We build CNC machining centres for furniture panels and are adding edge gluing. The gluing unit needs a motor spindle with a C-axis: one head that turns the glue roller and steers the whole unit along the panel's edge.

1. Volume 150 a year. Mid-priced: reliability comes first, but cost counts.
2. Roller drive: 8.5 N m continuously at 300 to 350 rpm, with speed feedback. The machine's inverter gives 220 V three-phase, 3 A, at any frequency up to 50 Hz.
3. Steering: endless both ways, 100 N m, at least 40 rpm. Play at the tool at most 0.2 degrees, and restorable in service.
4. The gluing unit weighs 40 kg and takes 500 N sideways. It has an ISO 9409-1-100-6-M8 flange and two 12 mm drive keys, whose tips stand 14 mm inside the flange recess.
5. The unit needs, at any angle, 230 V at 6 A with earth, seven 24 V signal lines, and air at 7 bar.
6. Its dosing lever has a 30 mm pad, 148 mm (give or take 5) from the axis and 75 mm above the flange face. On an electric signal, push it down 15 mm with 600 N at 6 bar, then release.
7. The slide's face is 136 x 390 mm, 102 mm behind the spindle axis. It takes six M10 screws, in columns 110 apart and rows 150 apart, the lowest row 45 mm up, and two 10 mm pins, in the left column 315 mm up and in the right one 75.
8. The tool flange may hang at most 460 mm below the slide face's lower end. Turning parts stay inside a 400 mm circle; fixed parts reach at most 450 mm left of the axis.
9. Mass at most 130 kg.
10. Wood dust, halls up to 40 C. Electrics to IP55.
11. The steering drive must be changeable with the head on its slide.
12. We have a general machine shop with sheet metal, welding, grinding and assembly. Suppliers cover castings, forgings, profiles, plastics, gears, heat treatment, coil winding and coating.

---

**Two rotations on one axis**

The roller turns without stopping and the unit round it must turn without limit. One way is to hang the spindle motor on the turning head. Then three more power lines cross the joint and the steering bearing has to carry the motor. I fix the motor to the slide instead and run its shaft down through a hollow steering sleeve. The price is that steering changes the roller's speed relative to its unit: at 40 rpm of steering it sees 40 rpm more or less, and the control has to correct that.

**A slow motor without a gearbox**

I size the roller drive at 9.5 N m and 320 rpm, which is 0.32 kW. A 1,400 rpm motor with a 4.4:1 gearbox would be smaller, but it adds a gear set that runs all day. The slide face is 390 mm high anyway, so there is room for a slow motor. Four poles at 12 Hz give a field of 360 rpm, and the cage slips to about 320.

The stator is 150 mm outside, 84 mm in the bore and 160 mm long, with a 0.35 mm air gap. Each phase has 408 turns, so each of the 36 slots holds 68 wires. With 0.9 mm wire (0.64 mm2), 2.6 A is 4.1 A/mm2, and the copper fills 43 of a slot's 107 mm2.

Slow motors run hot. I estimate 190 W of loss, without a fan because of the dust. Plain sides and front would offer about 0.22 m2; at 6 W/m2K that is a rise of 145 K. Twenty fins on each side, 3 mm thick and 11.5 mm proud, bring it to about 0.58 m2 and, on paper, 55 K; the narrow 4.5 mm gaps between them will cost part of that. The fins run vertically, so an extruded profile gives them for nothing: 150 housings need only some 60 m a year.

The steel core is shrunk into aluminium with 0.1 mm interference. Aluminium grows about 11 millionths per kelvin more than steel, so across 150 mm the grip is gone at a rise of about 60 K. Two M8 dog-point screws through the front therefore hold the core against turning.

A back-to-back angular pair 7206 fixes the shaft at the lower end of the motor. The upper 6205 slides against a wave spring as the shaft warms. An encoder sits on top.

**Steering inside 460 mm**

A torque motor round the sleeve is the elegant choice. At 20 kPa of shear, 100 N m needs 2.5 litres of rotor: 200 mm across and 80 mm long, before winding ends. The gear I use takes 27 mm of height there, so at that diameter the overhang would grow from 414 to 467 mm. A wider one is flatter, but dearer still than a stock servo with a pair of gears. It loses.

A 0.75 kW servo with a 31:1 planetary reducer stands beside the motor instead and drives a 50-tooth pinion and an 88-tooth ring gear, module 2. The total is 31 x 88/50 = 54.6:1. For 100 N m at the tool the servo gives about 2.0 N m at 90% efficiency; it is rated 2.4. At 3,000 rpm the head turns at 55 rpm.

The centre distance of 138 mm is set by the neighbours. The reducer's flattened flange then ends 89 mm from the spindle axis, 5 mm clear of the motor's body. With 40 teeth the centre would be at 128 and the flange would run into it.

The reducer sits on an adapter block whose four M6 screws have 7.5 mm holes. Shifting the block sets the backlash, also years later.

**Carrying the tool, and air past a shaft**

The sleeve runs in two 7016 angular bearings. The tool face is 298 mm below their middle. Back to back, with 24 mm between them, their effective spread is about 94 mm, so 500 N at the tool loads the lower one with 500 x 345/94 = 1.8 kN, which is light beside a static rating of over 50 kN. The bore is chosen for what must pass inside it: the shaft, an air duct and the screws.

The shaft occupies the centre, so an ordinary rotary air union can't go there. A separate ring union below the bearings would add at least 24 mm of overhang, or take as much from the bearings' spread. I put it between them. The steel air manifold spaces the outer rings, and a hardened bearing spacer spaces the inner ones and is the running surface for two PTFE seals. Both are ground to one length on one table, so the lock nut clamps a solid stack and leaves the matched preload alone. Seal speed is 3.14 x 0.09 x 55/60 = 0.26 m/s.

Current crosses by a bought slip ring with a 70 mm bore, three power and eight signal rings. Seven signals go to the unit and the eighth, with the shared 0 V, works the lever's valve. An aluminium drum covers it.

**Pushing the lever**

A 40 mm compact cylinder gives 1,257 mm2 x 0.6 MPa = 754 N, less its return spring. Its forked bracket is screwed to the coupling flange, which also carries the nose with the tool. The push therefore closes inside the turning head and never loads the sleeve's bearings. The fork draws off sideways, so that the drum can come down.

**Making 150 a year**

The gear housing is sand-cast A356: it has a neck, an arm and two wells, which would be mostly chips from solid. It asks for 1.5 degrees of draft and stock on the machined faces. The gear lid and motor flange are laser-cut steel, ground on both sides. End shield, collar, coupling flange, nose, sleeve and shaft are turned, and their bearing seats are ground or bored together where run-out counts. The gears are hobbed and nitrided. The rear guard, which also carries the cables, is 5 mm sheet, bent and powder-coated.

The gear lid's dowel holes are reamed together with the gear housing. That places the motor over the sleeve, but the two must be replaced as a pair.

**Assembly**

The wound stator is shrunk into the housing and locked. The shaft goes in from below with rotor, bearing pair and collar, then the upper bearing, shield, encoder and cap go on. The steering unit is built on the bench: bearings, manifold and spacer on the sleeve, then into the gear housing, closed by drum lid, seal spacer and nut, then ring gear, lid and slip ring. It slides up over the shaft and is bolted to the motor flange. The pinion lies in its well while the drive slides over it from the left, and is screwed on from below through a hole that an end cap then closes. Coupling flange, nose, drive dog, drum, cylinder, guard and cables follow.

**Check against the brief**

- Roller drive: 9.5 N m at about 320 rpm and 2.6 A by calculation; to be tested. The cage alloy conducts worse than pure aluminium, which costs slip.
- Steering: endless, 100 N m and 55 rpm, met by calculation. Play: adjustable; 0.2 degrees to be tested with the bought reducer. The gears as drawn take 0.07, so its order has to cap its play at 0.13 x 88/50 = 0.23.
- Tool load: met with the side force at the flange face. At the motor's lower joint, 500 N x 414 mm adds up to about 1 kN to the worst M6 screw, against some 9 kN of preload; each 100 mm that the roller works lower adds about 0.2 kN, and how low is still to be asked.
- Tool flange: met, with six M8 on a 100 mm circle. Drive keys: met if they lie between 13 and 26 mm from the axis, clear of the dog's end screw and washer; the slot's floor is 15 mm inside the face. The buyer has to confirm that place.
- Power and signals: met, by three 400 V, 10 A rings and seven of the eight signal rings. Air at 7 bar: leakage to be tested.
- Lever: the presser travels from 80 to 55 mm above the flange face, so the 15 mm push is met with 5 mm over; unless the lever stops there itself, the stroke has to be shortened. The 46 mm presser covers the pad's 30 + 2 x 5 mm. About 700 N at 6 bar is to be tested.
- Slide interface: met: 136 x 390 mm, 102 behind the axis, six M10 at 110 x 150, pins at 315 and 75. Below the slide, though, the guard reaches 148 mm behind the plane of its face, and the home switch 30 mm plus its plug, and beside the slide the guard's left edge reaches 28 mm; the machine has to leave that space free.
- Room: overhang 414 mm of 460, turning circle about 357 mm of 400, left reach 396 mm of 450. Met.
- Mass: 113 kg of 130, met.
- Heat in a 40 C hall: to be tested; this is the figure I trust least. On paper the housing reaches 40 + 55 = 95 C, and NBR seals end near 100. Before release the fins need wider gaps, or seals and encoder a higher rating.
- IP55: missed at the slip ring, which is IP54 in a drum that is open below. Before release it has to be replaced by one sealed to IP55, whose length and drag suit the drum and the servo. The model still has the IP54 ring. The motor is sealed for IP55; that, the servo and the valve are still to be tested.
- Drive change on the slide: met by four block and seven pinion screws, with a new end cap each time. The air seals are less kind: they need the steering unit taken apart.
- Reliability: not shown; bearing life has to be worked out, seal and slip ring wear tested.
- Cost: not costed; quotes for 150 sets are needed. The guard's edges have to be ground by hand, which is dear for a sheet part.

design.py (build123d, millimetres) builds the pieces and their assembly, and ends with product, the parts list, where each made piece names the folder of its shop programs. Part 1 of 3:

FILE: design.py
"""Low-speed motor spindle with C-axis: the drive head of an edge-gluing unit."""
import math
from functools import cache

from build123d import *


UP, DOWN = (Align.CENTER, Align.CENTER, Align.MIN), (Align.CENTER, Align.CENTER, Align.MAX)
CUT = Mode.SUBTRACT


def polar(radius, *angles):
    return [(radius * math.cos(math.radians(a)), radius * math.sin(math.radians(a))) for a in angles]


def ring_of(radius, count, first=0):
    return polar(radius, *[first + k * 360 / count for k in range(count)])


def corners(x, y):
    return [(x, y), (-x, y), (-x, -y), (x, -y)]


# ---- Standards
EDGE, SNUG, FIT, PLAY = 0.5, 0.02, 0.04, 0.1  # chamfer; clearance of a shaft end or motor spigot (H7/j6), a close spigot and a wide one
SHRINK, TIGHT, SLEEVE_TIGHT = 0.1, 0.012, 0.015  # interference of the stator, and of small and large bearings
G18, G14 = 9.73, 13.16  # pipe threads G1/8 and G1/4
PITCH = {3: 0.5, 4: 0.7, 5: 0.8, 6: 1, 8: 1.25, 10: 1.5, 16: 1.5, 20: 1.5, G18: 0.907, G14: 1.337}
CORE = {3: 2.5, 4: 3.3, 5: 4.2, 6: 5, 8: 6.8, 10: 8.5, 16: 14.5, 20: 18.5, G18: 8.8, G14: 11.8}
CLEAR = {3: 3.4, 4: 4.5, 5: 5.5, 6: 6.6, 8: 9}
HEAD = {3: (5.5, 2.5), 4: (7, 3), 5: (8.5, 4), 6: (10, 5), 8: (13, 6)}  # ISO 4762: head, key
SINK, CBORE = 2.24, 11  # ISO 10642 head over thread; counterbore for M6
CORD, GROOVE_W, GROOVE_DEEP = 3, 4, 2.4  # O-ring and its groove
PORT_RELIEF = [(0, -4.5), (0.5, -2.5), (0.5, 2.5), (0, 4.5)]  # in a bore, so that O-rings pass its cross hole unhurt: depth, height
DOWEL, DOWEL_L = 6, 16
B7206, B7016, B6205, B6005 = (30, 62, 16), (80, 125, 22), (25, 52, 15), (25, 47, 12)  # ISO 15: bore, outside, width
SHAFT_SEAL, SLEEVE_SEAL, NOSE_SEAL = (28, 40, 7), (90, 110, 12), (30, 52, 7)  # DIN 3760
ROTARY_SEAL, END_CAP = (90, 101, 4.2), (65, 8)  # groove to ISO 7425-2: land, root, width; cap under the pinion
SHAFT_NUT, SLEEVE_NUT = (30, 45, 12), (80, 105, 18)
SPINDLE_SHIM, SLEEVE_SHIM = (50, 62, 1), (100, 125, 1)  # DIN 988, picked so that retainer and drum lid nip the outer rings
SUPPORT_RING = (25, 35, 2)  # DIN 988 SS, widens the shaft's shoulder for the nose bearing
ROTOR_KEY, DOG_KEY = (10, 8, 50, 5), (6, 6, 20, 3.5)  # DIN 6885: width, height, length, depth in the shaft

# ---- Heights of the main pieces, and the levels at which they meet
NOSE_H, COUPLING_H, DRUM_H, DRUM_RIM, CASE_H, LID_T, FLANGE_T, COLLAR_H, MOTOR_H, CAP_H = 45, 57, 131, 4, 97, 9.5, 7.5, 32, 390, 28
Z_BRACKET = NOSE_H + COUPLING_H
Z_DRUM = Z_BRACKET + 31
Z_NECK = Z_DRUM + DRUM_H + DRUM_RIM
Z_LID = Z_NECK + CASE_H
Z_FLANGE = Z_LID + LID_T
Z_MOTOR = Z_FLANGE + FLANGE_T + COLLAR_H
Z_CAP = Z_MOTOR + MOTOR_H

# ---- Motor housing
MOTOR_W, MOTOR_D, PLATE_T, PLATE_EDGE, BODY_W = 200, 180, 12, 1.5, 168
FINS, FIN_T, FIN_PITCH, FIN_TIP = 20, 3, 7.5, 95.5
FIN_RELIEFS = [(90, 46), (BODY_W / 2, 10)]  # room for the reducer: fins cut back to, height
LANE_D, LANE_H = 16, 66  # scallops in the fins, up which the inner adapter screws come out
STATOR_D, STATOR_BORE, STACK, STACK_AT, AIR_GAP = 150, 84, 160, 80, 0.35
WAIST_D, CHAMBER_D, SHIELD_AT = 136, 160, 305
MOTOR_IN = [(STATOR_D, STACK_AT + STACK, 1.5), (WAIST_D, SHIELD_AT), (CHAMBER_D, MOTOR_H, 1.5)]
LOCK_SCREWS = [STACK_AT + STACK / 2 + z for z in (-45, 45)]
LOCK_L, LOCK_SEAT = 16, (5.6, 3)  # their dog points stand in the stator, and hold it when the warm housing lets go
RATING, RATING_R, RATING_AT, RATING_T = (140, 62), 4, 349, 0.5
LABEL, LABEL_AT, TRIANGLE, TRIANGLE_AT, FILM = (140, 45), 293, 50, 164, 0.2
COLLAR_SCREWS, CAP_SCREWS, SHIELD_SCREWS = polar(82, 45, 90, 135, 225, 270, 315), ring_of(87, 4, 45), ring_of(74, 4, 45)
MOUNT_W, MOUNT_Y = 136, 102  # milled pad for the machine's slide, proud of cap, guard and screw heads
MOUNT_HOLES = [(x, z) for x in (-55, 55) for z in (45, 195, 345)]  # M10
MOUNT_PINS, MOUNT_PIN = [(-55, 315), (55, 75)], (10, 15)  # H7, for the slide's round and diamond pin, which square the head and bear its weight
GUARD_ROWS, GUARD_LEVELS = (-92, -77), (20, 195, 375)
GUARD_SCREWS = [(x, z) for x in GUARD_ROWS for z in GUARD_LEVELS]
PURGE_Y, PURGE_Z, SPOT_D, SEAT_SPOT = 45, 258, 22, 16
DEEP = {3: 7, 4: 9, 5: 12, 6: 18, 8: 18, 10: 20, G18: 8.5, G14: 12.5}  # depth of blind threads

# ---- Cap and upper end shield
CAP_D, SPIGOT_H, CAP_SEAT = 189, 10, 10
CAP_OUT, CAP_IN = [(CHAMBER_D - PLAY, 0, 1), (CAP_D, CAP_H)], [(144, CAP_H - 12), (0, CAP_H)]  # spigot and hollow
CAP_GROOVE = (CHAMBER_D - 2 * GROOVE_DEEP, -7, GROOVE_W)  # root, from, width
SOCKET_AT, GLANDS, VENT_AT = (14, -50), [(-14, 46), (-46, 22)], (40, 30)
EYE_HOLES, JACK_HOLES = ring_of(82, 2), ring_of(87, 2, 60)  # M10 for two DIN 580 eyes that lift the head; M6, in which two cap screws jack the cap off
SHIELD_T, SHIELD_BOSS, SHIELD_SPIGOT, WAVE_H, WAVE_SEAT = 12, 15, 5, 2.4, 4.4
SHIELD_OUT = [(72, -SHIELD_SPIGOT), (WAIST_D - SNUG, 0), (CHAMBER_D - 1, SHIELD_T)]  # centred in the waist, which is bored with the stator's seat
SHIELD_IN = [(B6205[1], WAVE_SEAT), (28, SHIELD_T)]
LEAD_HOLE, LEAD_WEB, LEAD_SEAT, LEAD_AT, PROBE_AT = 14, 1.5, 22, (-32, -44), (-50, -22)  # for grommets
EARTH_AT, SPRING_WASHER = polar(74, 75)[0], (5.1, 9.2, 1.2)  # the earth screw goes through the shield into the housing
ENCODER_D, ENCODER_H, ENCODER_BORE, ENCODER_SCREWS = 58, 46, 12, ring_of(31.5, 2, 90)
ENCODER_FOOT, ENCODER_PLUG = 3, (35, 0, 30)
BLOCK_AT, BLOCK_TURN, BLOCK_SIZE, POLE_PITCH, POLE_ROWS, BLOCK_EARS = polar(52, 135)[0], 45, (44, 24, 18), 8, 12, 27  # terminal block
TERMINAL_SCREWS = [(BLOCK_AT[0] + x, BLOCK_AT[1] + y) for x, y in ring_of(BLOCK_EARS, 2, BLOCK_TURN)]

# ---- Stator and rotor
SLOTS, SLOT_MOUTH, SLOT = 36, 2.4, [(43, 1.9), (62.5, 3.6)]  # slot: radius, half width
WINDING_IN, WINDING_OUT, WINDING_NECK, WINDING_HEAD = 44, 65, 4, 32  # wires, slot liners and wedges are one body
BARS, BAR, SKEW = 28, [(28, 1.5), (40.6, 2.5)], 360 / SLOTS
RING_IN, RING_OUT, RING_H, RING_DRAFT = 26, 41, 12, 0.5
ROTOR_D, ROTOR_SEAT = STATOR_BORE - 2 * AIR_GAP, 34

# ---- Collar, retainer and motor flange
COLLAR_D, CENTRING_D, CENTRING_H, FLAT_X, PAIR_AT, RETAINER_D = 180, 140, 14, -77, -12, 96  # spigots and bores
PAIR_TOP = PAIR_AT + 2 * B7206[2]
COLLAR_OUT = [(CENTRING_D - PLAY, -COLLAR_H), (COLLAR_D, 0), (STATOR_D - SNUG, SPIGOT_H, 1), (80, PAIR_TOP + 6)]
COLLAR_IN = [(RETAINER_D, PAIR_AT), (B7206[1], PAIR_TOP + SPINDLE_SHIM[2]), (56, PAIR_TOP + 6)]
COLLAR_GROOVE = (STATOR_D - 2 * GROOVE_DEEP, 3, GROOVE_W)
RETAINER_H, RETAINER_T, RETAINER_SCREWS = 26, 10, ring_of(40, 4, 45)
RETAINER_OUT = [(66, -RETAINER_T), (RETAINER_D - PLAY, 0, 1)]
RETAINER_IN = [(SHAFT_SEAL[1], SHAFT_SEAL[2] - RETAINER_H), (32, -16), (56, 0)]
CASE_D, FLANGE_HOLE = 210, CENTRING_D + 1
FLANGE_BOLTS = polar(98, 50, 90, 130, 230, 270, 310)

# ---- Gear housing, lid and adapter block
MODULE, RING_TEETH, PINION_TEETH, BACKLASH, REDUCTION = 2, 88, 50, 0.05, 31
SERVO_X = -MODULE * (RING_TEETH + PINION_TEETH) / 2
ARM_END, ARM_W, ARM_BLEND, ARM_CORNERS = -198, 128, 12, (2, 16)
NECK_D, NECK_H, CONE_D, BAND_AT, DRAFT, PAD_X, PAD_W = 160, 39, 202, 51, 1.5, 97, 60
WELL_D, PINION_WELL_D, FLOOR_AT, BOSS_D, BOSS_AT, SHOULDER_D = 184, 108, 60, 140, 70, 114
MANIFOLD_H, BEARING_OUT = 24, 4  # the lower bearing stands out of the neck and centres the drum lid
SEAT_AT = 2 * B7016[2] + MANIFOLD_H - BEARING_OUT
SEAT_DEEP, LEAD_IN = SEAT_AT + SLEEVE_SHIM[2], 1.5  # chamfer for the manifold's O-rings
PORT_AT, PORT_X, AIR_D = B7016[2] - BEARING_OUT + MANIFOLD_H / 2, 95, 5
SENSOR_AT, SENSOR_SEAT, NIPPLE_AT, PLUG_TURN = 67, CASE_D / 2 - 1, (SERVO_X, 86), -25  # home switch and grease nipple
LID_SCREWS, LID_DOWELS, NECK_SCREWS, LID_SEAT = polar(98, 20, 70, 110, 250, 290, 340), polar(98, 35, 220), ring_of(71, 6, 30), 6.5
LID_HOLE = 106  # passes the pinion
FIELD, FIELD_R, FIELD_AT, FIELD_DEEP = (92, 40), 5.5, (-145, 74), 0.5  # milled field on the arm's front
CASE_EARTH, BREATHER_AT = (-102, 62), (SERVO_X, 10)  # on the backs of arm and adapter block
ADAPTER_H, ADAPTER_END, ADAPTER_HOLE = 34, -82, 7.5
ADAPTER_SCREWS = [(x, y) for x in (-99, -184) for y in (-56, 56)]
ADAPTER_TAPS = [(-192, 16), (-106, 16)]
Z_REDUCER = Z_FLANGE + ADAPTER_H

# ---- Reducer and servo
REDUCER_SPIGOT, REDUCER_FLANGE, REDUCER_FLATS, REDUCER_T, REDUCER_H = 90, 118, 98, 7, 77
REDUCER_SCREWS = polar(54.5, 45, 90, 135, 225, 270, 315)
OUTPUT_D, OUTPUT_AT, OUTPUT_RECESS, PINION_SCREWS = 63, -30, 31.5, ring_of(25, 8)[1:]  # ISO 9409-1-50-7-M6
SERVO_SQ, SERVO_FLANGE, SERVO_BARREL, SERVO_H, SERVO_SPIGOT, SERVO_SHAFT = 82, 9, 158, 243, 50, 14
SERVO_SCREWS, CLAMP_AT = ring_of(47.5, 4, 45), (-10.5, -4, REDUCER_H - 8)  # clamp screw
BOX_W, BOX_TOP, BOX_SEAM, BOX_FACE, BOX_OUTLETS = 58, 258, -60, -77, (-19, 0, 19)
Z_SERVO = Z_REDUCER + REDUCER_H

# ---- Gears and sleeve
GEAR_W, GEAR_RECESS, HEAD_D, GEAR_SCREWS, GEAR_DOWEL = 20, 8, 94, ring_of(33, 6), polar(33, 30)
TARGET_AT, TARGET_D, TARGET_L, SENSOR_GAP = polar(77, 90), 8, 30, 0.8
Z_GEAR = Z_NECK + BOSS_AT + 4
GEAR_OUT, GEAR_IN = [(MODULE * (RING_TEETH + 2), GEAR_W)], [(HEAD_D, GEAR_RECESS), (44, GEAR_W)]
PINION_H = Z_REDUCER + OUTPUT_AT - (Z_GEAR - 1)
PINION_OUT = [(MODULE * (PINION_TEETH + 2), GEAR_W + 2), (OUTPUT_D, PINION_H), (OUTPUT_RECESS - FIT, PINION_H + 5)]
PINION_IN = [(20, PINION_H + 5)]
SOCKET_DEEP, TAIL_D, SLEEVE_BORE, SPACER_H = 16, 70, 36, 18
Z_SLEEVE = Z_BRACKET - SOCKET_DEEP
Z_SPACER = Z_NECK - BEARING_OUT - SPACER_H
SLEEVE_H, SLEEVE_HEAD_AT = Z_GEAR + GEAR_RECESS - Z_SLEEVE, Z_NECK + SEAT_AT - Z_SLEEVE
SLEEVE_THREAD = (Z_SPACER - Z_SLEEVE - SLEEVE_NUT[2] - 3, Z_SPACER - Z_SLEEVE + 1)  # M80 x 2
SLEEVE_RELIEF = (77, SLEEVE_THREAD[1], 4)
SLEEVE_OUT = [(TAIL_D - FIT, SLEEVE_THREAD[0]), (SLEEVE_NUT[0], SLEEVE_THREAD[1], 1.5), (B7016[0] + SLEEVE_TIGHT, SLEEVE_HEAD_AT), (HEAD_D - FIT, SLEEVE_H)]
DUCT_D, DUCT_R, DUCT_TURN, INLET_AT, OUTLET_AT, OUTLET_SEAT = 7, 26.5, 60, Z_NECK + PORT_AT - Z_SLEEVE, 37, TAIL_D / 2 - 1
DUCT_AT, TAIL_SCREWS, TAIL_DOWEL = polar(DUCT_R, DUCT_TURN), polar(DUCT_R, 0, 120, 180, 240, 300), polar(DUCT_R, 270)
SPACER_OUT, SPACER_IN = [(SLEEVE_SEAL[0], SPACER_H, 1)], [(B7016[0] + SLEEVE_TIGHT + FIT, SPACER_H)]

# ---- Air union: manifold and bearing spacer are ground to one length, and part the outer and the inner rings
BEARING_SPACER_OUT, BEARING_SPACER_IN = [(ROTARY_SEAL[0], MANIFOLD_H, 1, 2.5)], [(SPACER_IN[0][0], MANIFOLD_H, 0.8, 2)]
MANIFOLD_OUT = [(B7016[1] - PLAY, MANIFOLD_H)]
MANIFOLD_IN = [(110, 1, 0.3), (ROTARY_SEAL[0] + 0.4, MANIFOLD_H - 1), (110, MANIFOLD_H, 0.3)]
MANIFOLD_SEALS, CHANNEL_AT, CROSS_D = (5, MANIFOLD_H - 5), (MANIFOLD_H - AIR_D) / 2, 4
LEAK_AT, LEAK_D = polar(53.5, 180), 3  # air that gets past the lower seals goes up to the breather
MANIFOLD_GROOVES = [(B7016[1] - 2 * GROOVE_DEEP, z - GROOVE_W / 2, GROOVE_W) for z in MANIFOLD_SEALS] + [(120, CHANNEL_AT, AIR_D)]
MANIFOLD_RECESSES = [(ROTARY_SEAL[1], z - ROTARY_SEAL[2] / 2, ROTARY_SEAL[2]) for z in MANIFOLD_SEALS] + [(96, CHANNEL_AT, AIR_D)]
UNION_AT = INLET_AT - MANIFOLD_H / 2
SLEEVE_GROOVES = [(B7016[0] - 2 * GROOVE_DEEP, UNION_AT + z - GROOVE_W / 2, GROOVE_W) for z in MANIFOLD_SEALS] + [(74, UNION_AT + CHANNEL_AT, AIR_D)]

# ---- Drum and slip ring
DRUM_D, DRUM_BORE, DRUM_LID_T, DRUM_LID_H = 236, 215, 12, 18
DRUM_OUT, DRUM_IN = [(DRUM_D, DRUM_H)], [(226, DRUM_H - 20), (DRUM_BORE, DRUM_H)]
DRUM_LID_OUT = [(126, -DRUM_LID_T), (DRUM_BORE - PLAY, -DRUM_RIM), (DRUM_D, 0)]  # hub and spigot
DRUM_LID_IN = [(SLEEVE_SEAL[1], SLEEVE_SEAL[2] - DRUM_LID_H), (100, -5, 0.2), (117, -BEARING_OUT, 0.3), (B7016[1], 0)]
DRUM_SCREWS, STAY_TURN, STAY_H, LEADS_TURN = ring_of(112.5, 3, 30), 300, 40, 120
STAY_AT, DRUM_GLAND = polar(85, STAY_TURN), polar(94, LEADS_TURN)
SLIP_D, SLIP_H, SLIP_HUB, SLIP_COLLAR, SLIP_EAR = 150, 64, 84, 14, 2
BOOT_X, BOOT_TURN, BOOT_L = -56, 240, 58
VALVE_TURN, BRANCH, BRANCH_L = 25, 5.5, 30  # the valve's lead; the two legs of the outlet
Z_SLIP = Z_NECK - DRUM_LID_T - STAY_H + 5
Z_OUTLET = Z_SLEEVE + OUTLET_AT

# ---- Coupling flange, nose and drive dog
COUPLING_D, COUPLING_T, HUB_D, HUB_H, SEAT_D, PILOT_D, PILOT_H, WEB_AT, COUPLING_FLAT = 212, 12, 152, 49, 128, 80, 19, 29, 103
COUPLING_OUT = [(COUPLING_D, COUPLING_T), (HUB_D, HUB_H), (SEAT_D, COUPLING_H)]
COUPLING_IN = [(PILOT_D, WEB_AT), (SLEEVE_BORE, COUPLING_H - SOCKET_DEEP), (TAIL_D, COUPLING_H)]
COUPLING_HOLES, COUPLING_SEAT, NOTCH_R, NOTCH = ring_of(92, 2, 105), 4, 6, (22, 3, 80)  # notch: width, depth, from
BRACKET_SCREWS, HEAD_EARTH = polar(52, 30, 90, 270, 330), polar(92, 150)
NOSE_SCREWS, NOSE_DOWEL, NOSE_SEAT = ring_of(69, 6), polar(69, 30), 27
FACE_D, FACE_H, FACE_RECESS, FACE_RECESS_H, FACE_HOLES, FACE_PIN = 125, 8, 63, 36, ring_of(50, 6, 30), polar(50, 0)  # ISO 9409-1-100-6-M8
PIN_D, PIN_DEEP = 8, 12
NOSE_OUT = [(FACE_D - FIT, FACE_H), (HUB_D, NOSE_H), (PILOT_D - FIT, NOSE_H + PILOT_H)]
NOSE_IN = [(FACE_RECESS, FACE_RECESS_H), (NOSE_SEAL[1], FACE_RECESS_H + 1 + NOSE_SEAL[2]), (B6005[1], NOSE_H + PILOT_H)]
Z_DOG, DOG_H, DOG_BORE, DOG_FLOOR, DOG_KEYWAY, DOG_WASHER = 7, 40, 20, 11, 12.8, (6.4, 25, 5)
DOG_SLOT, DOG_LEAD = (12, 8), 2.5  # finds and takes the gluing unit's two drive keys
DOG_OUT, DOG_IN = [(52, 24), (NOSE_SEAL[0], DOG_H, 1)], [(26, DOG_FLOOR), (DOG_BORE, DOG_H)]

# ---- Shaft, from its lower end
Z_SHAFT = Z_DOG + DOG_FLOOR + 1
RISE = Z_MOTOR - Z_SHAFT
TOP_BEARING_AT = SHIELD_AT + WAVE_SEAT - WAVE_H - B6205[2]
SHAFT_THREAD = (RISE + PAIR_AT - SHAFT_NUT[2] - 2, RISE + PAIR_AT + 1)  # M30 x 1.5
SHAFT_RELIEF = (27.6, SHAFT_THREAD[1], 3)
SHAFT_OUT = [(DOG_BORE - SNUG, Z_DOG + DOG_H - Z_SHAFT + 1), (B6005[0], Z_DOG + DOG_H - Z_SHAFT + B6005[2] + SUPPORT_RING[2]), (SHAFT_SEAL[0], SHAFT_THREAD[0]),
             (SHAFT_NUT[0], SHAFT_THREAD[1]), (B7206[0] + TIGHT, RISE + PAIR_TOP), (39, RISE + STACK_AT), (ROTOR_SEAT + FIT, RISE + STACK_AT + STACK), (31, RISE + TOP_BEARING_AT),
             (B6205[0] + TIGHT, RISE + SHIELD_AT + 4), (ENCODER_BORE - SNUG, RISE + SHIELD_AT + SHIELD_T + ENCODER_H + 9)]
ROTOR_KEY_AT, DOG_KEY_AT = RISE + STACK_AT + STACK / 2, 14
KEYWAYS = [(ROTOR_KEY, ROTOR_SEAT, ROTOR_KEY_AT), (DOG_KEY, DOG_BORE, DOG_KEY_AT)]

# ---- Side cylinder
CYLINDER_X, CYLINDER_SQ, CYLINDER_H, CYLINDER_CAP, CYLINDER_PORT, ROD_D, STROKE = 148, 54.5, 75, 12, 8, 12, 25
CYLINDER_SCREWS, PILLAR_H, BRACKET_T, BRACKET_W = corners(19, 19), 20, 10, 58  # fixing holes of ISO 21287, bore 40
PISTON_D, PISTON_AT, RETURN_SPRING = 40, 51, (28, 32)
VALVE_INLET, VALVE_PLUG = (26, 0, 15), (32, 0, 35)
Z_CYLINDER = Z_BRACKET + BRACKET_T + PILLAR_H
PRESSER, PRESSER_R, PRESSER_SEAT = (46, 46, 20), 4, (15, 9)
Z_PRESSER, ROD_WASHER = Z_BRACKET - 2, (8.4, 16, 1.6)  # the washer keeps the rod from sinking into the presser
ROD_END = Z_PRESSER + ROD_WASHER[2] - Z_CYLINDER
SPLASH, SPLASH_T, SPLASH_SCREWS = (110, 55), 3, [(y, COUPLING_T / 2) for y in (-15, 15)]

# ---- Rear guard: x, and height from the motor's underside
GUARD_T, GUARD_BEND, GUARD_LEFT, GUARD_RIGHT, GUARD_FOOT, GUARD_TOP, GUARD_TAB = 5, 5, -272, -163, -202, 660, (-MOUNT_W / 2 - 1, -30)
GUARD_WING = [(-335, GUARD_TOP), (-402, 588), (-320, 450), (GUARD_LEFT, 425)]
GUARD_FLANGES = [(GUARD_LEFT, 1, 410, 40), (GUARD_RIGHT, -1, -45, 160)]  # outside at, turned to, top, depth
BLANK_AT, BLANK_D, TIE_SLOT, TIE_BRIDGE = (-250, 215), 16, (5, 8), 6
TIES = [(-195, -105, 90), (-224, 90, 0), (-125, 350, 0), (-125, 620, 0), (-155, 560, 0), (-98, 570, 0)]  # and the turn of each


# ================================================================ features

def contour(steps, z=0, way=1):
    """Radii and heights along a row of (diameter, upper end[, chamfer[, its length]]); way is -1 in a bore."""
    points, sizes = [], [None, *[s[0] for s in steps], None]
    for (d, top, *own), below, above in zip(steps, sizes, sizes[2:]):
        r, edge, lead = d / 2, (own or [EDGE])[0], (own or [EDGE])[-1]
        low, high = (d and (other is None or way * (d - other) >= 2 * edge) for other in (below, above))
        points += [(r - way * edge, z), (r, z + lead)] if low else [(r, z)]
        points += [(r, top - lead), (r - way * edge, top)] if high else [(r, top)]
        z = top
    return points


def turned(outside, inside=None, start=0, grooves=(), recesses=()):
    """A body of revolution, with grooves outside and recesses in its bore."""
    with BuildPart() as body:
        with BuildSketch(Plane.XZ):
            Polygon(*contour(outside, start), *contour(inside or [(0, outside[-1][1])], start, -1)[::-1], align=None)
            for d, z, width, side in [(*g, Align.MIN) for g in grooves] + [(*g, Align.MAX) for g in recesses]:
                with Locations((d / 2, z)):
                    Rectangle(8, width, align=(side, Align.MIN), mode=CUT)
        revolve(axis=Axis.Z)
    return body.part


def above(points, z):
    return [Pos(x, y, z) for x, y in points]


def below(points, z):
    return [Pos(x, y, z) * Rot(180, 0, 0) for x, y in points]


def facing(point, way, x_way=None):
    return Plane(point, x_dir=x_way or (0, 0, 1), z_dir=way).location


def radial(radius, angle, z):
    return facing((*polar(radius, angle)[0], z), (*polar(1, angle)[0], 0))


def behind(points, y):
    return [facing((x, y, z), (0, 1, 0)) for x, z in points]


def arm_back(x, z):
    return facing((x, ARM_W / 2, z), (0, 1, 0))


def holes(places, d, depth):
    with Locations(*places):
        Cylinder(d / 2, depth, align=DOWN, mode=CUT)


def tapped(places, size):
    holes(places, size, DEEP[size])
    holes(places, CORE[size], DEEP[size] + 3 * PITCH[size])


def countersunk(places, size, depth):
    holes(places, CLEAR[size], depth)
    with Locations(*places):
        Cone(size / 2, SINK * size / 2, (SINK - 1) * size / 2, align=DOWN, mode=CUT)


def relief_points(bore, z):
    return [(bore / 2 + deep, z + high) for deep, high in PORT_RELIEF]


def port_relief(bore, z):
    with BuildSketch(Plane.XZ) as section:
        Polygon(*relief_points(bore, z), align=None)
    revolve(section.sketch, axis=Axis.Z, mode=CUT)


def hexagon(flats, z, height, mode=Mode.ADD):
    with BuildSketch(Plane.XY.offset(z)) as outline:
        RegularPolygon(flats / 2, 6, major_radius=False)
    extrude(outline.sketch, amount=height, mode=mode)


def slot_ring(count, slot):
    (r0, w0), (r1, w1) = slot
    with BuildSketch() as slots:
        with PolarLocations(0, count):
            Polygon((r0, -w0), (r1, -w1), (r1, w1), (r0, w0), align=None)
    return slots.sketch


def cage_bars():
    """The rotor's bars, skewed by one stator slot."""
    return [Solid.extrude_linear_with_rotation(bar, (0, 0, 0), (0, 0, STACK), SKEW) for bar in slot_ring(BARS, BAR).faces()]


def gear_outline(teeth):
    """Involute teeth, 20 degrees, with rounded roots."""
    pitch = MODULE * teeth / 2
    base, root, tip = pitch * math.cos(math.radians(20)), pitch - 1.25 * MODULE, pitch + MODULE
    involute = lambda r: math.sqrt(r * r - base * base) / base - math.acos(base / r)
    half = lambda r: math.degrees((math.pi * MODULE / 2 - BACKLASH) / (2 * pitch) + involute(pitch) - involute(r))
    flank, step = (root + 0.4 * MODULE, pitch, tip), 360 / teeth
    with BuildSketch() as outline:
        with BuildLine():
            for k in range(teeth):
                rise, fall = ([polar(r, k * step + side * half(r))[0] for r in flank] for side in (-1, 1))
                ThreePointArc(*rise)
                ThreePointArc(rise[2], *polar(tip, k * step), fall[2])
                ThreePointArc(*fall)
                ThreePointArc(fall[0], *polar(root, (k + 0.5) * step), *polar(flank[0], (k + 1) * step - half(flank[0])))
        make_face()
    return outline.sketch


def motor_section(stock=0):
    with BuildSketch() as section:
        with GridLocations(0, MOTOR_D - PLATE_T, 1, 2):
            Rectangle(MOTOR_W, PLATE_T)
        chamfer(section.vertices(), PLATE_EDGE)
        Rectangle(BODY_W, MOTOR_D)
        Rectangle(MOUNT_W, MOUNT_Y + stock, align=(Align.CENTER, Align.MIN))
        with GridLocations(0, FIN_PITCH, 1, FINS):
            SlotOverall(2 * FIN_TIP, FIN_T)
    return section.sketch


def rating_recess():
    with BuildSketch(Plane.XZ.offset(MOTOR_D / 2 - 2 * RATING_T)) as floor, Locations((0, RATING_AT)):
        RectangleRounded(RATING[0] + 2, RATING[1] + 2, RATING_R + 1)
    return floor.sketch


def arm_field():
    with BuildSketch(Plane.XZ.offset(ARM_W / 2 - FIELD_DEEP)) as floor, Locations(FIELD_AT):
        RectangleRounded(*FIELD, FIELD_R)
    return floor.sketch


def case_outline():
    with BuildSketch() as outline:
        Circle(CASE_D / 2)
        Rectangle(-ARM_END, ARM_W, align=(Align.MAX, Align.CENTER))
        fillet(outline.vertices().group_by(Axis.X)[1], ARM_BLEND)
        for side, radius in zip((-1, 1), ARM_CORNERS):
            fillet(outline.vertices().sort_by_distance((ARM_END, side * ARM_W / 2))[0], radius)
    return outline.sketch


def well_outline():
    with BuildSketch() as outline:
        Circle(WELL_D / 2)
        with Locations((SERVO_X, 0)):
            Circle(PINION_WELL_D / 2)
    return outline.sketch


def case_neck(foot=0):
    """The neck as cast, with its cone and the pad for the air port."""
    slope = math.tan(math.radians(DRAFT))
    with BuildPart() as neck:
        with BuildSketch(Plane.XZ) as side:
            Polygon((0, foot), (NECK_D / 2 - slope * (NECK_H - foot), foot), (NECK_D / 2, NECK_H), (CONE_D / 2, BAND_AT), (0, BAND_AT), align=None)
            fillet(side.vertices().group_by(Axis.Y)[1], 6)
        revolve(axis=Axis.Z)
        with BuildSketch(Plane.XY.offset(BAND_AT)):
            RectangleRounded(PAD_X, PAD_W, 5, align=(Align.MIN, Align.CENTER))
        extrude(amount=foot - BAND_AT, taper=DRAFT)
    return neck.part


def guard_face():
    """The flat front of the guard, with reliefs where the flanges end."""
    with BuildSketch() as face:
        Polygon((GUARD_LEFT, GUARD_FOOT), (GUARD_RIGHT, GUARD_FOOT), (GUARD_RIGHT, GUARD_TAB[1]), GUARD_TAB, (GUARD_TAB[0], GUARD_TOP), *GUARD_WING, align=None)
        fillet([v for v in face.vertices() if v.X < GUARD_LEFT - 1], 25)
        for x, side, top, _ in GUARD_FLANGES:
            with Locations((x, GUARD_FOOT)):
                Rectangle(2 * (GUARD_BEND + GUARD_T), top - GUARD_FOOT, align=(Align.CENTER, Align.MIN), mode=CUT)
            with Locations((x, top)):
                SlotOverall(2 * (GUARD_BEND + 2 * GUARD_T), GUARD_T + 1, align=(Align.CENTER, Align.MIN), mode=CUT)
        with Locations(*GUARD_SCREWS):
            Circle(CLEAR[6] / 2, mode=CUT)
        with Locations(*[Location((x, z), turn) for x, z, turn in TIES]):  # bridges for cable ties
            with GridLocations(TIE_BRIDGE + TIE_SLOT[0], 0, 2, 1):
                Rectangle(*TIE_SLOT, mode=CUT)
    return face.sketch


# ================================================================ made pieces

def make_motor_housing():
    with BuildPart() as housing:
        extrude(motor_section(), amount=MOTOR_H)
        with BuildSketch(Plane.XZ):
            Polygon((0, 0), *contour(MOTOR_IN, 0, -1), (0, MOTOR_H), align=None)
        revolve(axis=Axis.Z, mode=CUT)
        for x, height in FIN_RELIEFS:
            with Locations((-x, 0, 0)):
                Box(20, MOTOR_D - 2 * PLATE_T - 4, height, align=(Align.MAX, Align.CENTER, Align.MIN), mode=CUT)
        holes(below(ADAPTER_SCREWS[:2], 0), LANE_D, LANE_H)
        extrude(rating_recess(), amount=2 * RATING_T, mode=CUT)
        tapped(below(COLLAR_SCREWS, 0) + above(CAP_SCREWS, MOTOR_H), 6)
        tapped(above([*SHIELD_SCREWS, EARTH_AT], SHIELD_AT), 5)
        tapped(behind(MOUNT_HOLES, MOUNT_Y), 10)
        holes(behind(MOUNT_PINS, MOUNT_Y), *MOUNT_PIN)
        holes(behind(GUARD_SCREWS[:3], MOTOR_D / 2), 6, PLATE_T)
        tapped(behind(GUARD_SCREWS[3:], MOTOR_D / 2), 6)
        holes([facing((0, -MOTOR_D / 2, z), (0, -1, 0)) for z in LOCK_SCREWS], 8, 20)
        purge = facing((BODY_W / 2, PURGE_Y, PURGE_Z), (1, 0, 0))
        holes([purge * Pos(0, 0, 15)], SPOT_D, 15)
        tapped([purge], G18)
        holes([purge], AIR_D, 40)
    return housing.part


def make_cap():
    with BuildPart() as cap:
        add(turned(CAP_OUT, CAP_IN, -SPIGOT_H, [CAP_GROOVE]))
        split(bisect_by=Plane.XZ.offset(MOTOR_D / 2), keep=Keep.BOTTOM)
        holes(above(CAP_SCREWS, CAP_H), CLEAR[6], CAP_H)
        holes(above(JACK_HOLES, CAP_H), 6, CAP_H)
        holes(above(CAP_SCREWS + JACK_HOLES, CAP_H), CBORE, CAP_SEAT)
        tapped(above(EYE_HOLES, CAP_H), 10)
        holes(above([SOCKET_AT, *GLANDS], CAP_H), 20, CAP_H)
        holes(above([VENT_AT], CAP_H), G18, CAP_H)
    return cap.part


def make_end_shield():
    with BuildPart() as shield:
        add(turned(SHIELD_OUT, SHIELD_IN, -SHIELD_BOSS))
        holes(above([*SHIELD_SCREWS, EARTH_AT], SHIELD_T), CLEAR[5], SHIELD_T)
        holes(above([LEAD_AT, PROBE_AT], SHIELD_T), LEAD_HOLE, SHIELD_T + SHIELD_SPIGOT)
        holes(above([LEAD_AT, PROBE_AT], SHIELD_T), LEAD_SEAT, SHIELD_T + SHIELD_SPIGOT - LEAD_WEB)
        tapped(above(ENCODER_SCREWS + TERMINAL_SCREWS, SHIELD_T), 3)
    return shield.part


def stator_stack(stock=0):
    with BuildPart() as core:
        with BuildSketch():
            Circle((STATOR_D + SHRINK + stock) / 2)
            Circle((STATOR_BORE - stock) / 2, mode=CUT)
            add(slot_ring(SLOTS, SLOT), mode=CUT)
            with PolarLocations(STATOR_BORE / 2, SLOTS):
                Rectangle(4, SLOT_MOUTH, mode=CUT)
        extrude(amount=STACK)
    return core.part


LOCK_SEATS = [radial((STATOR_D + SHRINK) / 2, -90, z - STACK_AT) for z in LOCK_SCREWS]


def make_stator_core():
    with BuildPart() as core:
        add(stator_stack())
        holes(LOCK_SEATS, *LOCK_SEAT)  # drilled through the housing's threads, once the core is shrunk in
    return core.part


def make_winding():
    with BuildPart() as winding:
        extrude(slot_ring(SLOTS, SLOT), amount=(STACK + WINDING_HEAD) / 2 + WINDING_NECK, both=True)
        with BuildSketch(Plane.XZ):
            with Locations(*[(WINDING_IN - 1.5, side * ((STACK + WINDING_HEAD) / 2 + WINDING_NECK)) for side in (-1, 1)]):
                RectangleRounded(WINDING_OUT - WINDING_IN + 1.5, WINDING_HEAD, 6, align=(Align.MIN, Align.CENTER))
        revolve(axis=Axis.Z)
    return winding.part


def rotor_outline(stock=0):
    with BuildSketch() as outline:
        Circle((ROTOR_D + stock) / 2)
        Circle((ROTOR_SEAT - stock) / 2, mode=CUT)
        Rectangle(ROTOR_SEAT / 2 + 3.3, ROTOR_KEY[0], align=(Align.MIN, Align.CENTER), mode=CUT)
    return outline.sketch


def make_rotor_core(stock=0):
    with BuildPart() as core:
        extrude(rotor_outline(stock), amount=STACK)
        add(cage_bars(), mode=CUT)
    return core.part


def end_rings():
    with BuildPart() as rings:
        with BuildSketch(Plane.XZ):
            Polygon((RING_IN, 0), (RING_IN + RING_DRAFT, -RING_H), (RING_OUT - RING_DRAFT, -RING_H), (RING_OUT, 0), align=None)
        revolve(axis=Axis.Z)
        mirror(about=Plane.XY.offset(STACK / 2))
    return rings.part


def make_rotor_cage():
    with BuildPart() as cage:
        add(end_rings())
        add(cage_bars())
    return cage.part


def make_shaft():
    with BuildPart() as shaft:
        add(turned(SHAFT_OUT, grooves=[SHAFT_RELIEF]))
        for (width, _, length, depth), d, z in KEYWAYS:
            with BuildSketch(facing((d / 2 - depth, 0, z), (1, 0, 0))):
                SlotOverall(length, width)
            extrude(amount=2 * depth, mode=CUT)
        tapped(below([(0, 0)], 0), 6)
    return shaft.part


def make_collar():
    with BuildPart() as collar:
        add(turned(COLLAR_OUT, COLLAR_IN, -COLLAR_H - CENTRING_H, [COLLAR_GROOVE]))
        split(bisect_by=Plane.YZ.offset(FLAT_X))
        holes(above(COLLAR_SCREWS, 0), CLEAR[6], COLLAR_H)
        tapped(below(RETAINER_SCREWS, PAIR_AT), 5)
    return collar.part


def make_retainer():
    with BuildPart() as retainer:
        add(turned(RETAINER_OUT, RETAINER_IN, -RETAINER_H))
        holes(above(RETAINER_SCREWS, 0), CLEAR[5], RETAINER_T)
    return retainer.part


def flange_outline():
    with BuildSketch() as outline:
        Circle(CASE_D / 2)
        split(bisect_by=Plane.YZ.offset(FLAT_X))
    return outline.sketch


def make_motor_flange():
    with BuildPart() as flange:
        extrude(flange_outline(), amount=FLANGE_T)
        holes(above([(0, 0)], FLANGE_T), FLANGE_HOLE, FLANGE_T)
        holes(above(FLANGE_BOLTS, FLANGE_T), CLEAR[6], FLANGE_T)
        countersunk(below(COLLAR_SCREWS, 0), 6, FLANGE_T)
    return flange.part


def make_gear_lid():
    with BuildPart() as lid:
        extrude(case_outline(), amount=LID_T)
        for points, d in (([(0, 0)], CENTRING_D), ([(SERVO_X, 0)], LID_HOLE), (FLANGE_BOLTS, 6), (LID_DOWELS, DOWEL), (LID_SCREWS, CLEAR[6]), (ADAPTER_SCREWS, CLEAR[6])):
            holes(above(points, LID_T), d, LID_T)
        holes(above(LID_SCREWS, LID_T), CBORE, LID_SEAT)
    return lid.part


def make_gear_housing():
    with BuildPart() as case:
        add(case_neck())
        extrude(Pos(0, 0, BAND_AT) * case_outline(), amount=CASE_H - BAND_AT)
        extrude(Pos(0, 0, FLOOR_AT) * well_outline(), amount=CASE_H, mode=CUT)
        Cylinder(BOSS_D / 2, BOSS_AT, align=UP)
        holes(below([(0, 0)], 0), B7016[1], SEAT_DEEP)
        Cone(B7016[1] / 2 + LEAD_IN, B7016[1] / 2, LEAD_IN, align=UP, mode=CUT)
        holes(below([(0, 0)], 0), SHOULDER_D, BOSS_AT)
        port_relief(B7016[1], PORT_AT)
        holes(below([(SERVO_X, 0)], BAND_AT), END_CAP[0], FLOOR_AT - BAND_AT)  # the way to the pinion's screws
        extrude(arm_field(), amount=FIELD_DEEP, mode=CUT)
        tapped(below(NECK_SCREWS, 0) + above(LID_SCREWS + ADAPTER_SCREWS, CASE_H), 6)
        holes(above(LID_DOWELS, CASE_H), DOWEL, DOWEL_L / 2)
        port = radial(PORT_X, 0, PORT_AT)
        holes([port * Pos(0, 0, 5)], SPOT_D, 5)
        tapped([port], G14)
        holes([port], AIR_D, 36)
        holes([radial(SENSOR_SEAT + 5, 90, SENSOR_AT)], SEAT_SPOT, 5)
        holes([radial(SENSOR_SEAT, 90, SENSOR_AT)], 8, 14)
        holes([arm_back(*NIPPLE_AT), radial(CASE_D / 2, PLUG_TURN, SENSOR_AT)], 6, 15)
        tapped([arm_back(*CASE_EARTH)], 5)
    return case.part


def adapter_outline():
    with BuildSketch() as outline:
        with Locations((ARM_END, 0)):
            Rectangle(ADAPTER_END - ARM_END, ARM_W, align=(Align.MIN, Align.CENTER))
        fillet(outline.vertices().sort_by_distance((ARM_END, ARM_W / 2))[0], ARM_CORNERS[1])
    return outline.sketch


def make_adapter_block():
    with BuildPart() as block:
        extrude(adapter_outline(), amount=ADAPTER_H)
        holes(above([(SERVO_X, 0)], ADAPTER_H), REDUCER_SPIGOT, ADAPTER_H)
        holes(above(ADAPTER_SCREWS, ADAPTER_H), ADAPTER_HOLE, ADAPTER_H)
        tapped(above([(SERVO_X + x, y) for x, y in REDUCER_SCREWS], ADAPTER_H), 5)
        tapped([facing((x, -ARM_W / 2, z), (0, -1, 0)) for x, z in ADAPTER_TAPS], 4)
        tapped([arm_back(*BREATHER_AT)], G18)
        holes([arm_back(*BREATHER_AT)], AIR_D, ARM_W / 2)
    return block.part


def make_pinion():
    with BuildPart() as pinion:
        add(turned(PINION_OUT, PINION_IN))
        extrude(gear_outline(PINION_TEETH), amount=PINION_OUT[-1][1], mode=Mode.INTERSECT)
        holes(above(PINION_SCREWS, PINION_H), CLEAR[6], PINION_H)
    return pinion.part


def make_ring_gear():
    with BuildPart() as gear:
        add(turned(GEAR_OUT, GEAR_IN))
        extrude(gear_outline(RING_TEETH), amount=GEAR_W, mode=Mode.INTERSECT)
        holes(above(GEAR_SCREWS, GEAR_W), CLEAR[8], GEAR_W)
        holes(above(GEAR_DOWEL, GEAR_W), DOWEL, GEAR_W)
        holes(above(TARGET_AT, GEAR_W), TARGET_D, GEAR_W)
    return gear.part


def make_sleeve():
    with BuildPart() as sleeve:
        add(turned(SLEEVE_OUT, grooves=[SLEEVE_RELIEF, *SLEEVE_GROOVES]))
        holes(below([(0, 0)], 0), SLEEVE_BORE, SLEEVE_H)
        tapped(above(GEAR_SCREWS, SLEEVE_H) + below(TAIL_SCREWS, 0), 8)
        holes(above(GEAR_DOWEL, SLEEVE_H) + below(TAIL_DOWEL, 0), DOWEL, DOWEL_L / 2)
        holes(below(DUCT_AT, 0), DUCT_D, INLET_AT + AIR_D)
        holes(below(DUCT_AT, 0), 8, DEEP[5])
        holes([radial(B7016[0] / 2, DUCT_TURN, INLET_AT)], AIR_D, B7016[0] / 2 - DUCT_R)
        outlet = radial(OUTLET_SEAT, DUCT_TURN, OUTLET_AT)
        holes([outlet * Pos(0, 0, 5)], SEAT_SPOT, 5)
        tapped([outlet], G18)
    return sleeve.part


def make_air_manifold():
    with BuildPart() as manifold:
        add(turned(MANIFOLD_OUT, MANIFOLD_IN, 0, MANIFOLD_GROOVES, MANIFOLD_RECESSES))
        holes([radial(B7016[1] / 2, 0, MANIFOLD_H / 2)], CROSS_D, 17)
        holes(above(LEAK_AT, MANIFOLD_H), LEAK_D, MANIFOLD_H)
    return manifold.part


SPACER_PORT = [radial(ROTARY_SEAL[0] / 2, DUCT_TURN, MANIFOLD_H / 2)]


def make_bearing_spacer():
    with BuildPart() as spacer:
        add(turned(BEARING_SPACER_OUT, BEARING_SPACER_IN))
        port_relief(BEARING_SPACER_IN[0][0], MANIFOLD_H / 2)
        holes(SPACER_PORT, CROSS_D, 6)
        with Locations(*SPACER_PORT):
            Cone(CROSS_D / 2, CROSS_D / 2 + EDGE, EDGE, align=DOWN, mode=CUT)
    return spacer.part


def make_seal_spacer():
    return turned(SPACER_OUT, SPACER_IN)


def make_drum_lid():
    with BuildPart() as lid:
        add(turned(DRUM_LID_OUT, DRUM_LID_IN, -DRUM_LID_H))
        countersunk(above(DRUM_SCREWS, 0), 4, DRUM_RIM)
        for points, d in ((NECK_SCREWS, CLEAR[6]), (DRUM_GLAND, 20), (STAY_AT, 6)):
            holes(above(points, 0), d, DRUM_LID_T)
    return lid.part


def make_drum():
    with BuildPart() as drum:
        add(turned(DRUM_OUT, DRUM_IN))
        tapped(above(DRUM_SCREWS, DRUM_H), 4)
    return drum.part


def notch_outline():
    with BuildSketch() as outline, Locations((0, -NOTCH[2])):
        RectangleRounded(NOTCH[0], 40, NOTCH_R, align=(Align.CENTER, Align.MAX))
    return outline.sketch


def make_coupling_flange():
    with BuildPart() as flange:
        add(turned(COUPLING_OUT, COUPLING_IN))
        split(bisect_by=Plane.YZ.offset(COUPLING_FLAT), keep=Keep.BOTTOM)
        extrude(notch_outline(), amount=NOTCH[1], mode=CUT)
        holes(above(COUPLING_HOLES, COUPLING_T), CLEAR[6], COUPLING_T)
        holes(above(COUPLING_HOLES, COUPLING_T), CBORE, COUPLING_SEAT)
        holes(below(TAIL_SCREWS, WEB_AT), CLEAR[8], COUPLING_H - SOCKET_DEEP - WEB_AT)
        holes(above(TAIL_DOWEL, COUPLING_H - SOCKET_DEEP), DOWEL, DOWEL_L / 2 + 1)  # blind, so that the pin can't drop
        tapped(above(BRACKET_SCREWS, COUPLING_H), 8)
        tapped(below(NOSE_SCREWS, 0), 6)
        holes(below(NOSE_DOWEL, 0), DOWEL, DOWEL_L / 2)
        holes(below(HEAD_EARTH, 0), 5, COUPLING_T)
        tapped([facing((COUPLING_FLAT, y, z), (1, 0, 0)) for y, z in SPLASH_SCREWS], 4)
    return flange.part


def make_nose():
    with BuildPart() as nose:
        add(turned(NOSE_OUT, NOSE_IN))
        holes(above(NOSE_SCREWS, NOSE_H), CLEAR[6], NOSE_H)
        holes(below(NOSE_SCREWS, 0), CBORE, NOSE_SEAT)
        holes(above(NOSE_DOWEL, NOSE_H), DOWEL, DOWEL_L / 2 + 1)
        tapped(below(FACE_HOLES, 0), 8)
        holes(below(FACE_PIN, 0), PIN_D, PIN_DEEP)
    return nose.part

def make_drive_dog():
    with BuildPart() as dog:
        add(turned(DOG_OUT, DOG_IN))
        Box(DOG_SLOT[0], 60, DOG_SLOT[1], align=UP, mode=CUT)
        with BuildSketch(Plane.XZ):
            Trapezoid(DOG_SLOT[0] + 2 * DOG_LEAD, DOG_LEAD, 45, align=(Align.CENTER, Align.MIN))
        extrude(amount=30, both=True, mode=CUT)
        Box(DOG_KEYWAY, DOG_KEY[0], DOG_H, align=(Align.MIN, Align.CENTER, Align.MIN), mode=CUT)
    return dog.part


def bracket_outline():
    """A fork that draws off the sleeve sideways, so that the drum can come down."""
    with BuildSketch() as outline:
        Circle(SEAT_D / 2)
        RectangleRounded(CYLINDER_X + BRACKET_W / 2, BRACKET_W, 5, align=(Align.MIN, Align.CENTER))
        fillet([v for v in outline.vertices() if 0 < v.X < SEAT_D / 2], 20)
        Circle(TAIL_D / 2 + 1, mode=CUT)
        Rectangle(SEAT_D, TAIL_D + 2, align=(Align.MAX, Align.CENTER), mode=CUT)
        fillet(outline.vertices().group_by(Axis.X)[0], 3)
        with Locations((CYLINDER_X, 0)):
            Circle(ROD_D / 2 + 2, mode=CUT)
    return outline.sketch


def make_cylinder_bracket():
    with BuildPart() as bracket:
        extrude(bracket_outline(), amount=BRACKET_T)
        holes(above(BRACKET_SCREWS, BRACKET_T), CLEAR[8], BRACKET_T)
        countersunk(below([(CYLINDER_X + x, y) for x, y in CYLINDER_SCREWS], 0), 6, BRACKET_T)
    return bracket.part


def make_presser():
    with BuildPart() as presser:
        with BuildSketch():
            RectangleRounded(*PRESSER[:2], PRESSER_R)
        extrude(amount=PRESSER[2])
        holes(below([(0, 0)], 0), CLEAR[8], PRESSER[2])
        holes(below([(0, 0)], 0), *PRESSER_SEAT)
    return presser.part


def make_splash_plate():
    with BuildPart() as plate:
        with BuildSketch():
            RectangleRounded(*SPLASH, 4, align=(Align.CENTER, Align.MIN))
            with Locations(*SPLASH_SCREWS):
                Circle(CLEAR[4] / 2, mode=CUT)
        extrude(amount=SPLASH_T)
    return plate.part


def make_rear_guard():
    with BuildPart() as guard:
        extrude(guard_face(), amount=-GUARD_T)
        for x, side, top, depth in GUARD_FLANGES:
            outer = GUARD_BEND + GUARD_T
            with BuildSketch(Plane((x + side * outer, GUARD_FOOT, -outer), x_dir=(1, 0, 0), z_dir=(0, -1, 0))):
                Circle(outer)
                Circle(GUARD_BEND, mode=CUT)
                with Locations((-side * outer / 2, outer / 2)):
                    Rectangle(outer, outer, mode=Mode.INTERSECT)
                with Locations((-side * (outer - GUARD_T / 2), 0)):
                    Rectangle(GUARD_T, depth - outer, align=(Align.CENTER, Align.MAX))
            extrude(amount=GUARD_FOOT - top)
        holes(above([BLANK_AT], 0), BLANK_D, GUARD_T)
    return guard.part


def make_rating_plate():
    with BuildPart() as plate:
        with BuildSketch():
            RectangleRounded(*RATING, RATING_R)
        extrude(amount=RATING_T)
    return plate.part


def make_warning_label():
    with BuildPart() as label:
        Box(*LABEL, FILM, align=UP)
    return label.part


def make_warning_triangle():
    with BuildPart() as label:
        with BuildSketch() as outline:
            RegularPolygon(TRIANGLE / math.sqrt(3), 3, rotation=90)
            fillet(outline.vertices(), 1.5)
        extrude(amount=FILM)
    return label.part


# ================================================================ bought pieces

@cache
def make_screw(d, length):
    with BuildPart() as screw:
        add(turned([(d, 0), (HEAD[d][0], d, 0.05 * d)], start=-length))
        hexagon(HEAD[d][1], d, -0.55 * d, CUT)
    return screw.part


@cache
def make_countersunk_screw(d, length):
    with BuildPart() as screw:
        add(turned([(d, -1)], start=-length))
        Cone(d / 2, SINK * d / 2, (SINK - 1) * d / 2, align=DOWN)
        hexagon(0.65 * d, 0, -0.45 * d, CUT)
    return screw.part


def make_hexagon_bolt(d, length, flats, head):
    with BuildPart() as bolt:
        add(turned([(d, 1)], start=-length))
        hexagon(flats, 0, head)
    return bolt.part


@cache
def make_set_screw(d, length, dog=0):
    with BuildPart() as screw:
        add(turned([(dog, d / 2 - length), (d, 0)] if dog else [(d, 0)], start=-length))
        hexagon(d / 2, 0, -d / 2, CUT)
    return screw.part


def make_nut(d, flats, height):
    with BuildPart() as nut:
        hexagon(flats, 0, height)
        holes([Pos(0, 0, height)], d, height)
    return nut.part


def make_ring(bore, outside, height):
    with BuildPart() as ring:
        Cylinder(outside / 2, height, align=UP)
        holes([Pos(0, 0, height)], bore, height)
    return ring.part


def make_spring_pin():
    with BuildPart() as pin:
        add(turned([(TARGET_D, TARGET_L)], [(TARGET_D - 3, TARGET_L, 0.1)]))
        Box(1, TARGET_D, TARGET_L, align=(Align.CENTER, Align.MAX, Align.MIN), mode=CUT)
    return pin.part


def make_key(width, height, length):
    with BuildPart() as key:
        with BuildSketch():
            SlotOverall(length, width)
        extrude(amount=height)
        chamfer(key.faces().sort_by(Axis.Z)[0].edges() + key.faces().sort_by(Axis.Z)[-1].edges(), 0.3)
    return key.part


def make_o_ring(bore):
    with BuildPart() as ring:
        Torus((bore + CORD) / 2, CORD / 2)
    return ring.part


def make_glide_seal():
    """A PTFE ring and its rubber energiser, which is drawn unsqueezed."""
    ring, cord = 2.7, 3.5
    with BuildPart() as seal:
        add(Pos(0, 0, -GROOVE_W / 2) * make_ring(ROTARY_SEAL[0], ROTARY_SEAL[0] + 2 * ring, GROOVE_W))
        Torus(ROTARY_SEAL[0] / 2 + ring + cord / 2 - 0.05, cord / 2)
    return seal.part


def make_lip_seal(d, outside, width):
    r, room = d / 2, (outside - d) / 2
    shape = [(0.93, 0), (1, 0.1), (1, 0.9), (0.93, 1), (0.75, 1), (0.75, 0.3), (0.3, 0.3), (0.35, 0.95), (0.2, 0.95), (0, 0.75), (0, 0.7), (0.18, 0.3), (0.18, 0)]
    with BuildPart() as seal:
        with BuildSketch(Plane.XZ):
            Polygon(*[(r + a * room, b * width) for a, b in shape], align=None)
        revolve(axis=Axis.Z)
    return seal.part


def make_bearing(bore, outside, width, balls, angular=False, corner=1):
    """Outer ring, and inner ring with cage and balls. An angular one has its back on z = 0."""
    # cage and balls go round with the inner ring, and shields are left out
    mean, ball = (bore + outside) / 2, 0.3 * (outside - bore)
    shoulders = [(mean + 0.5 * ball, width / 2, 0.1), (mean + 0.94 * ball, width, 0.1)] if angular else [(mean + 0.5 * ball, width, 0.1)]
    with BuildPart() as outer:
        add(turned([(outside, width, corner)], shoulders))
        with Locations((0, 0, width / 2)):
            Torus(mean / 2, ball / 2 + 0.05, mode=CUT)
    with BuildPart() as inner:
        add(turned([(mean - 0.6 * ball, width, 0.1)], [(bore, width, corner)]))
        add(Pos(0, 0, 1) * make_ring(mean - 0.24 * ball, mean + 0.24 * ball, width - 2))
        with Locations((0, 0, width / 2)), PolarLocations(mean / 2, balls):
            Sphere(ball / 2)
    return outer.part, inner.part


def make_lock_nut(d, outside, width):
    with BuildPart() as nut:
        add(turned([(outside, width, 2.5)], [(d, width)]))
        with PolarLocations(outside / 2, 3, 60):
            Box(4, 5, width, align=UP, mode=CUT)
        holes([radial(outside / 2, a, width / 2) for a in (0, 120, 240)], 5, 1)  # locking screws
    return nut.part


def make_wave_spring():
    wave, sheet = (WAVE_H - 0.6) / 2, 0.6
    edges = [Edge.make_spline([(*polar(r, a)[0], wave + wave * math.cos(math.radians(3 * a))) for a in range(0, 360, 10)], periodic=True) for r in (21.75, 25.8)]
    with BuildPart() as spring:
        extrude(Face.make_surface_from_curves(*edges), amount=sheet, dir=(0, 0, 1))
    return spring.part


def make_encoder():
    """Housing with its socket, on a spring plate whose feet let it follow the shaft up and down; and hollow shaft with its clamp ring."""
    with BuildPart() as housing:
        add(turned([(30, ENCODER_FOOT + 1.5), (ENCODER_D, ENCODER_H, 2)], start=ENCODER_FOOT - 1))
        holes(above(ENCODER_SCREWS, ENCODER_H), 6.5, ENCODER_H)
        with Locations((0, 0, ENCODER_FOOT)):
            Box(12, 72, 1, align=DOWN)
        with Locations(*ENCODER_SCREWS):
            Cylinder(4, ENCODER_FOOT, align=UP)
        with Locations(facing(ENCODER_PLUG, (1, 0, 0))):
            Box(10, 16, 9, align=DOWN)
            Box(7, 13, 6, align=DOWN, mode=CUT)
        holes([Pos(0, 0, ENCODER_H)], 22.2, ENCODER_H)
        holes(above(ENCODER_SCREWS, ENCODER_FOOT), CLEAR[3], ENCODER_FOOT)
    with BuildPart() as shaft:
        add(turned([(22, ENCODER_H + 0.5), (28, ENCODER_H + 9)], [(ENCODER_BORE, ENCODER_H + 9)], 2))
        holes([radial(15, 0, ENCODER_H + 4.5)], 4, 10)
    return housing.part, shaft.part
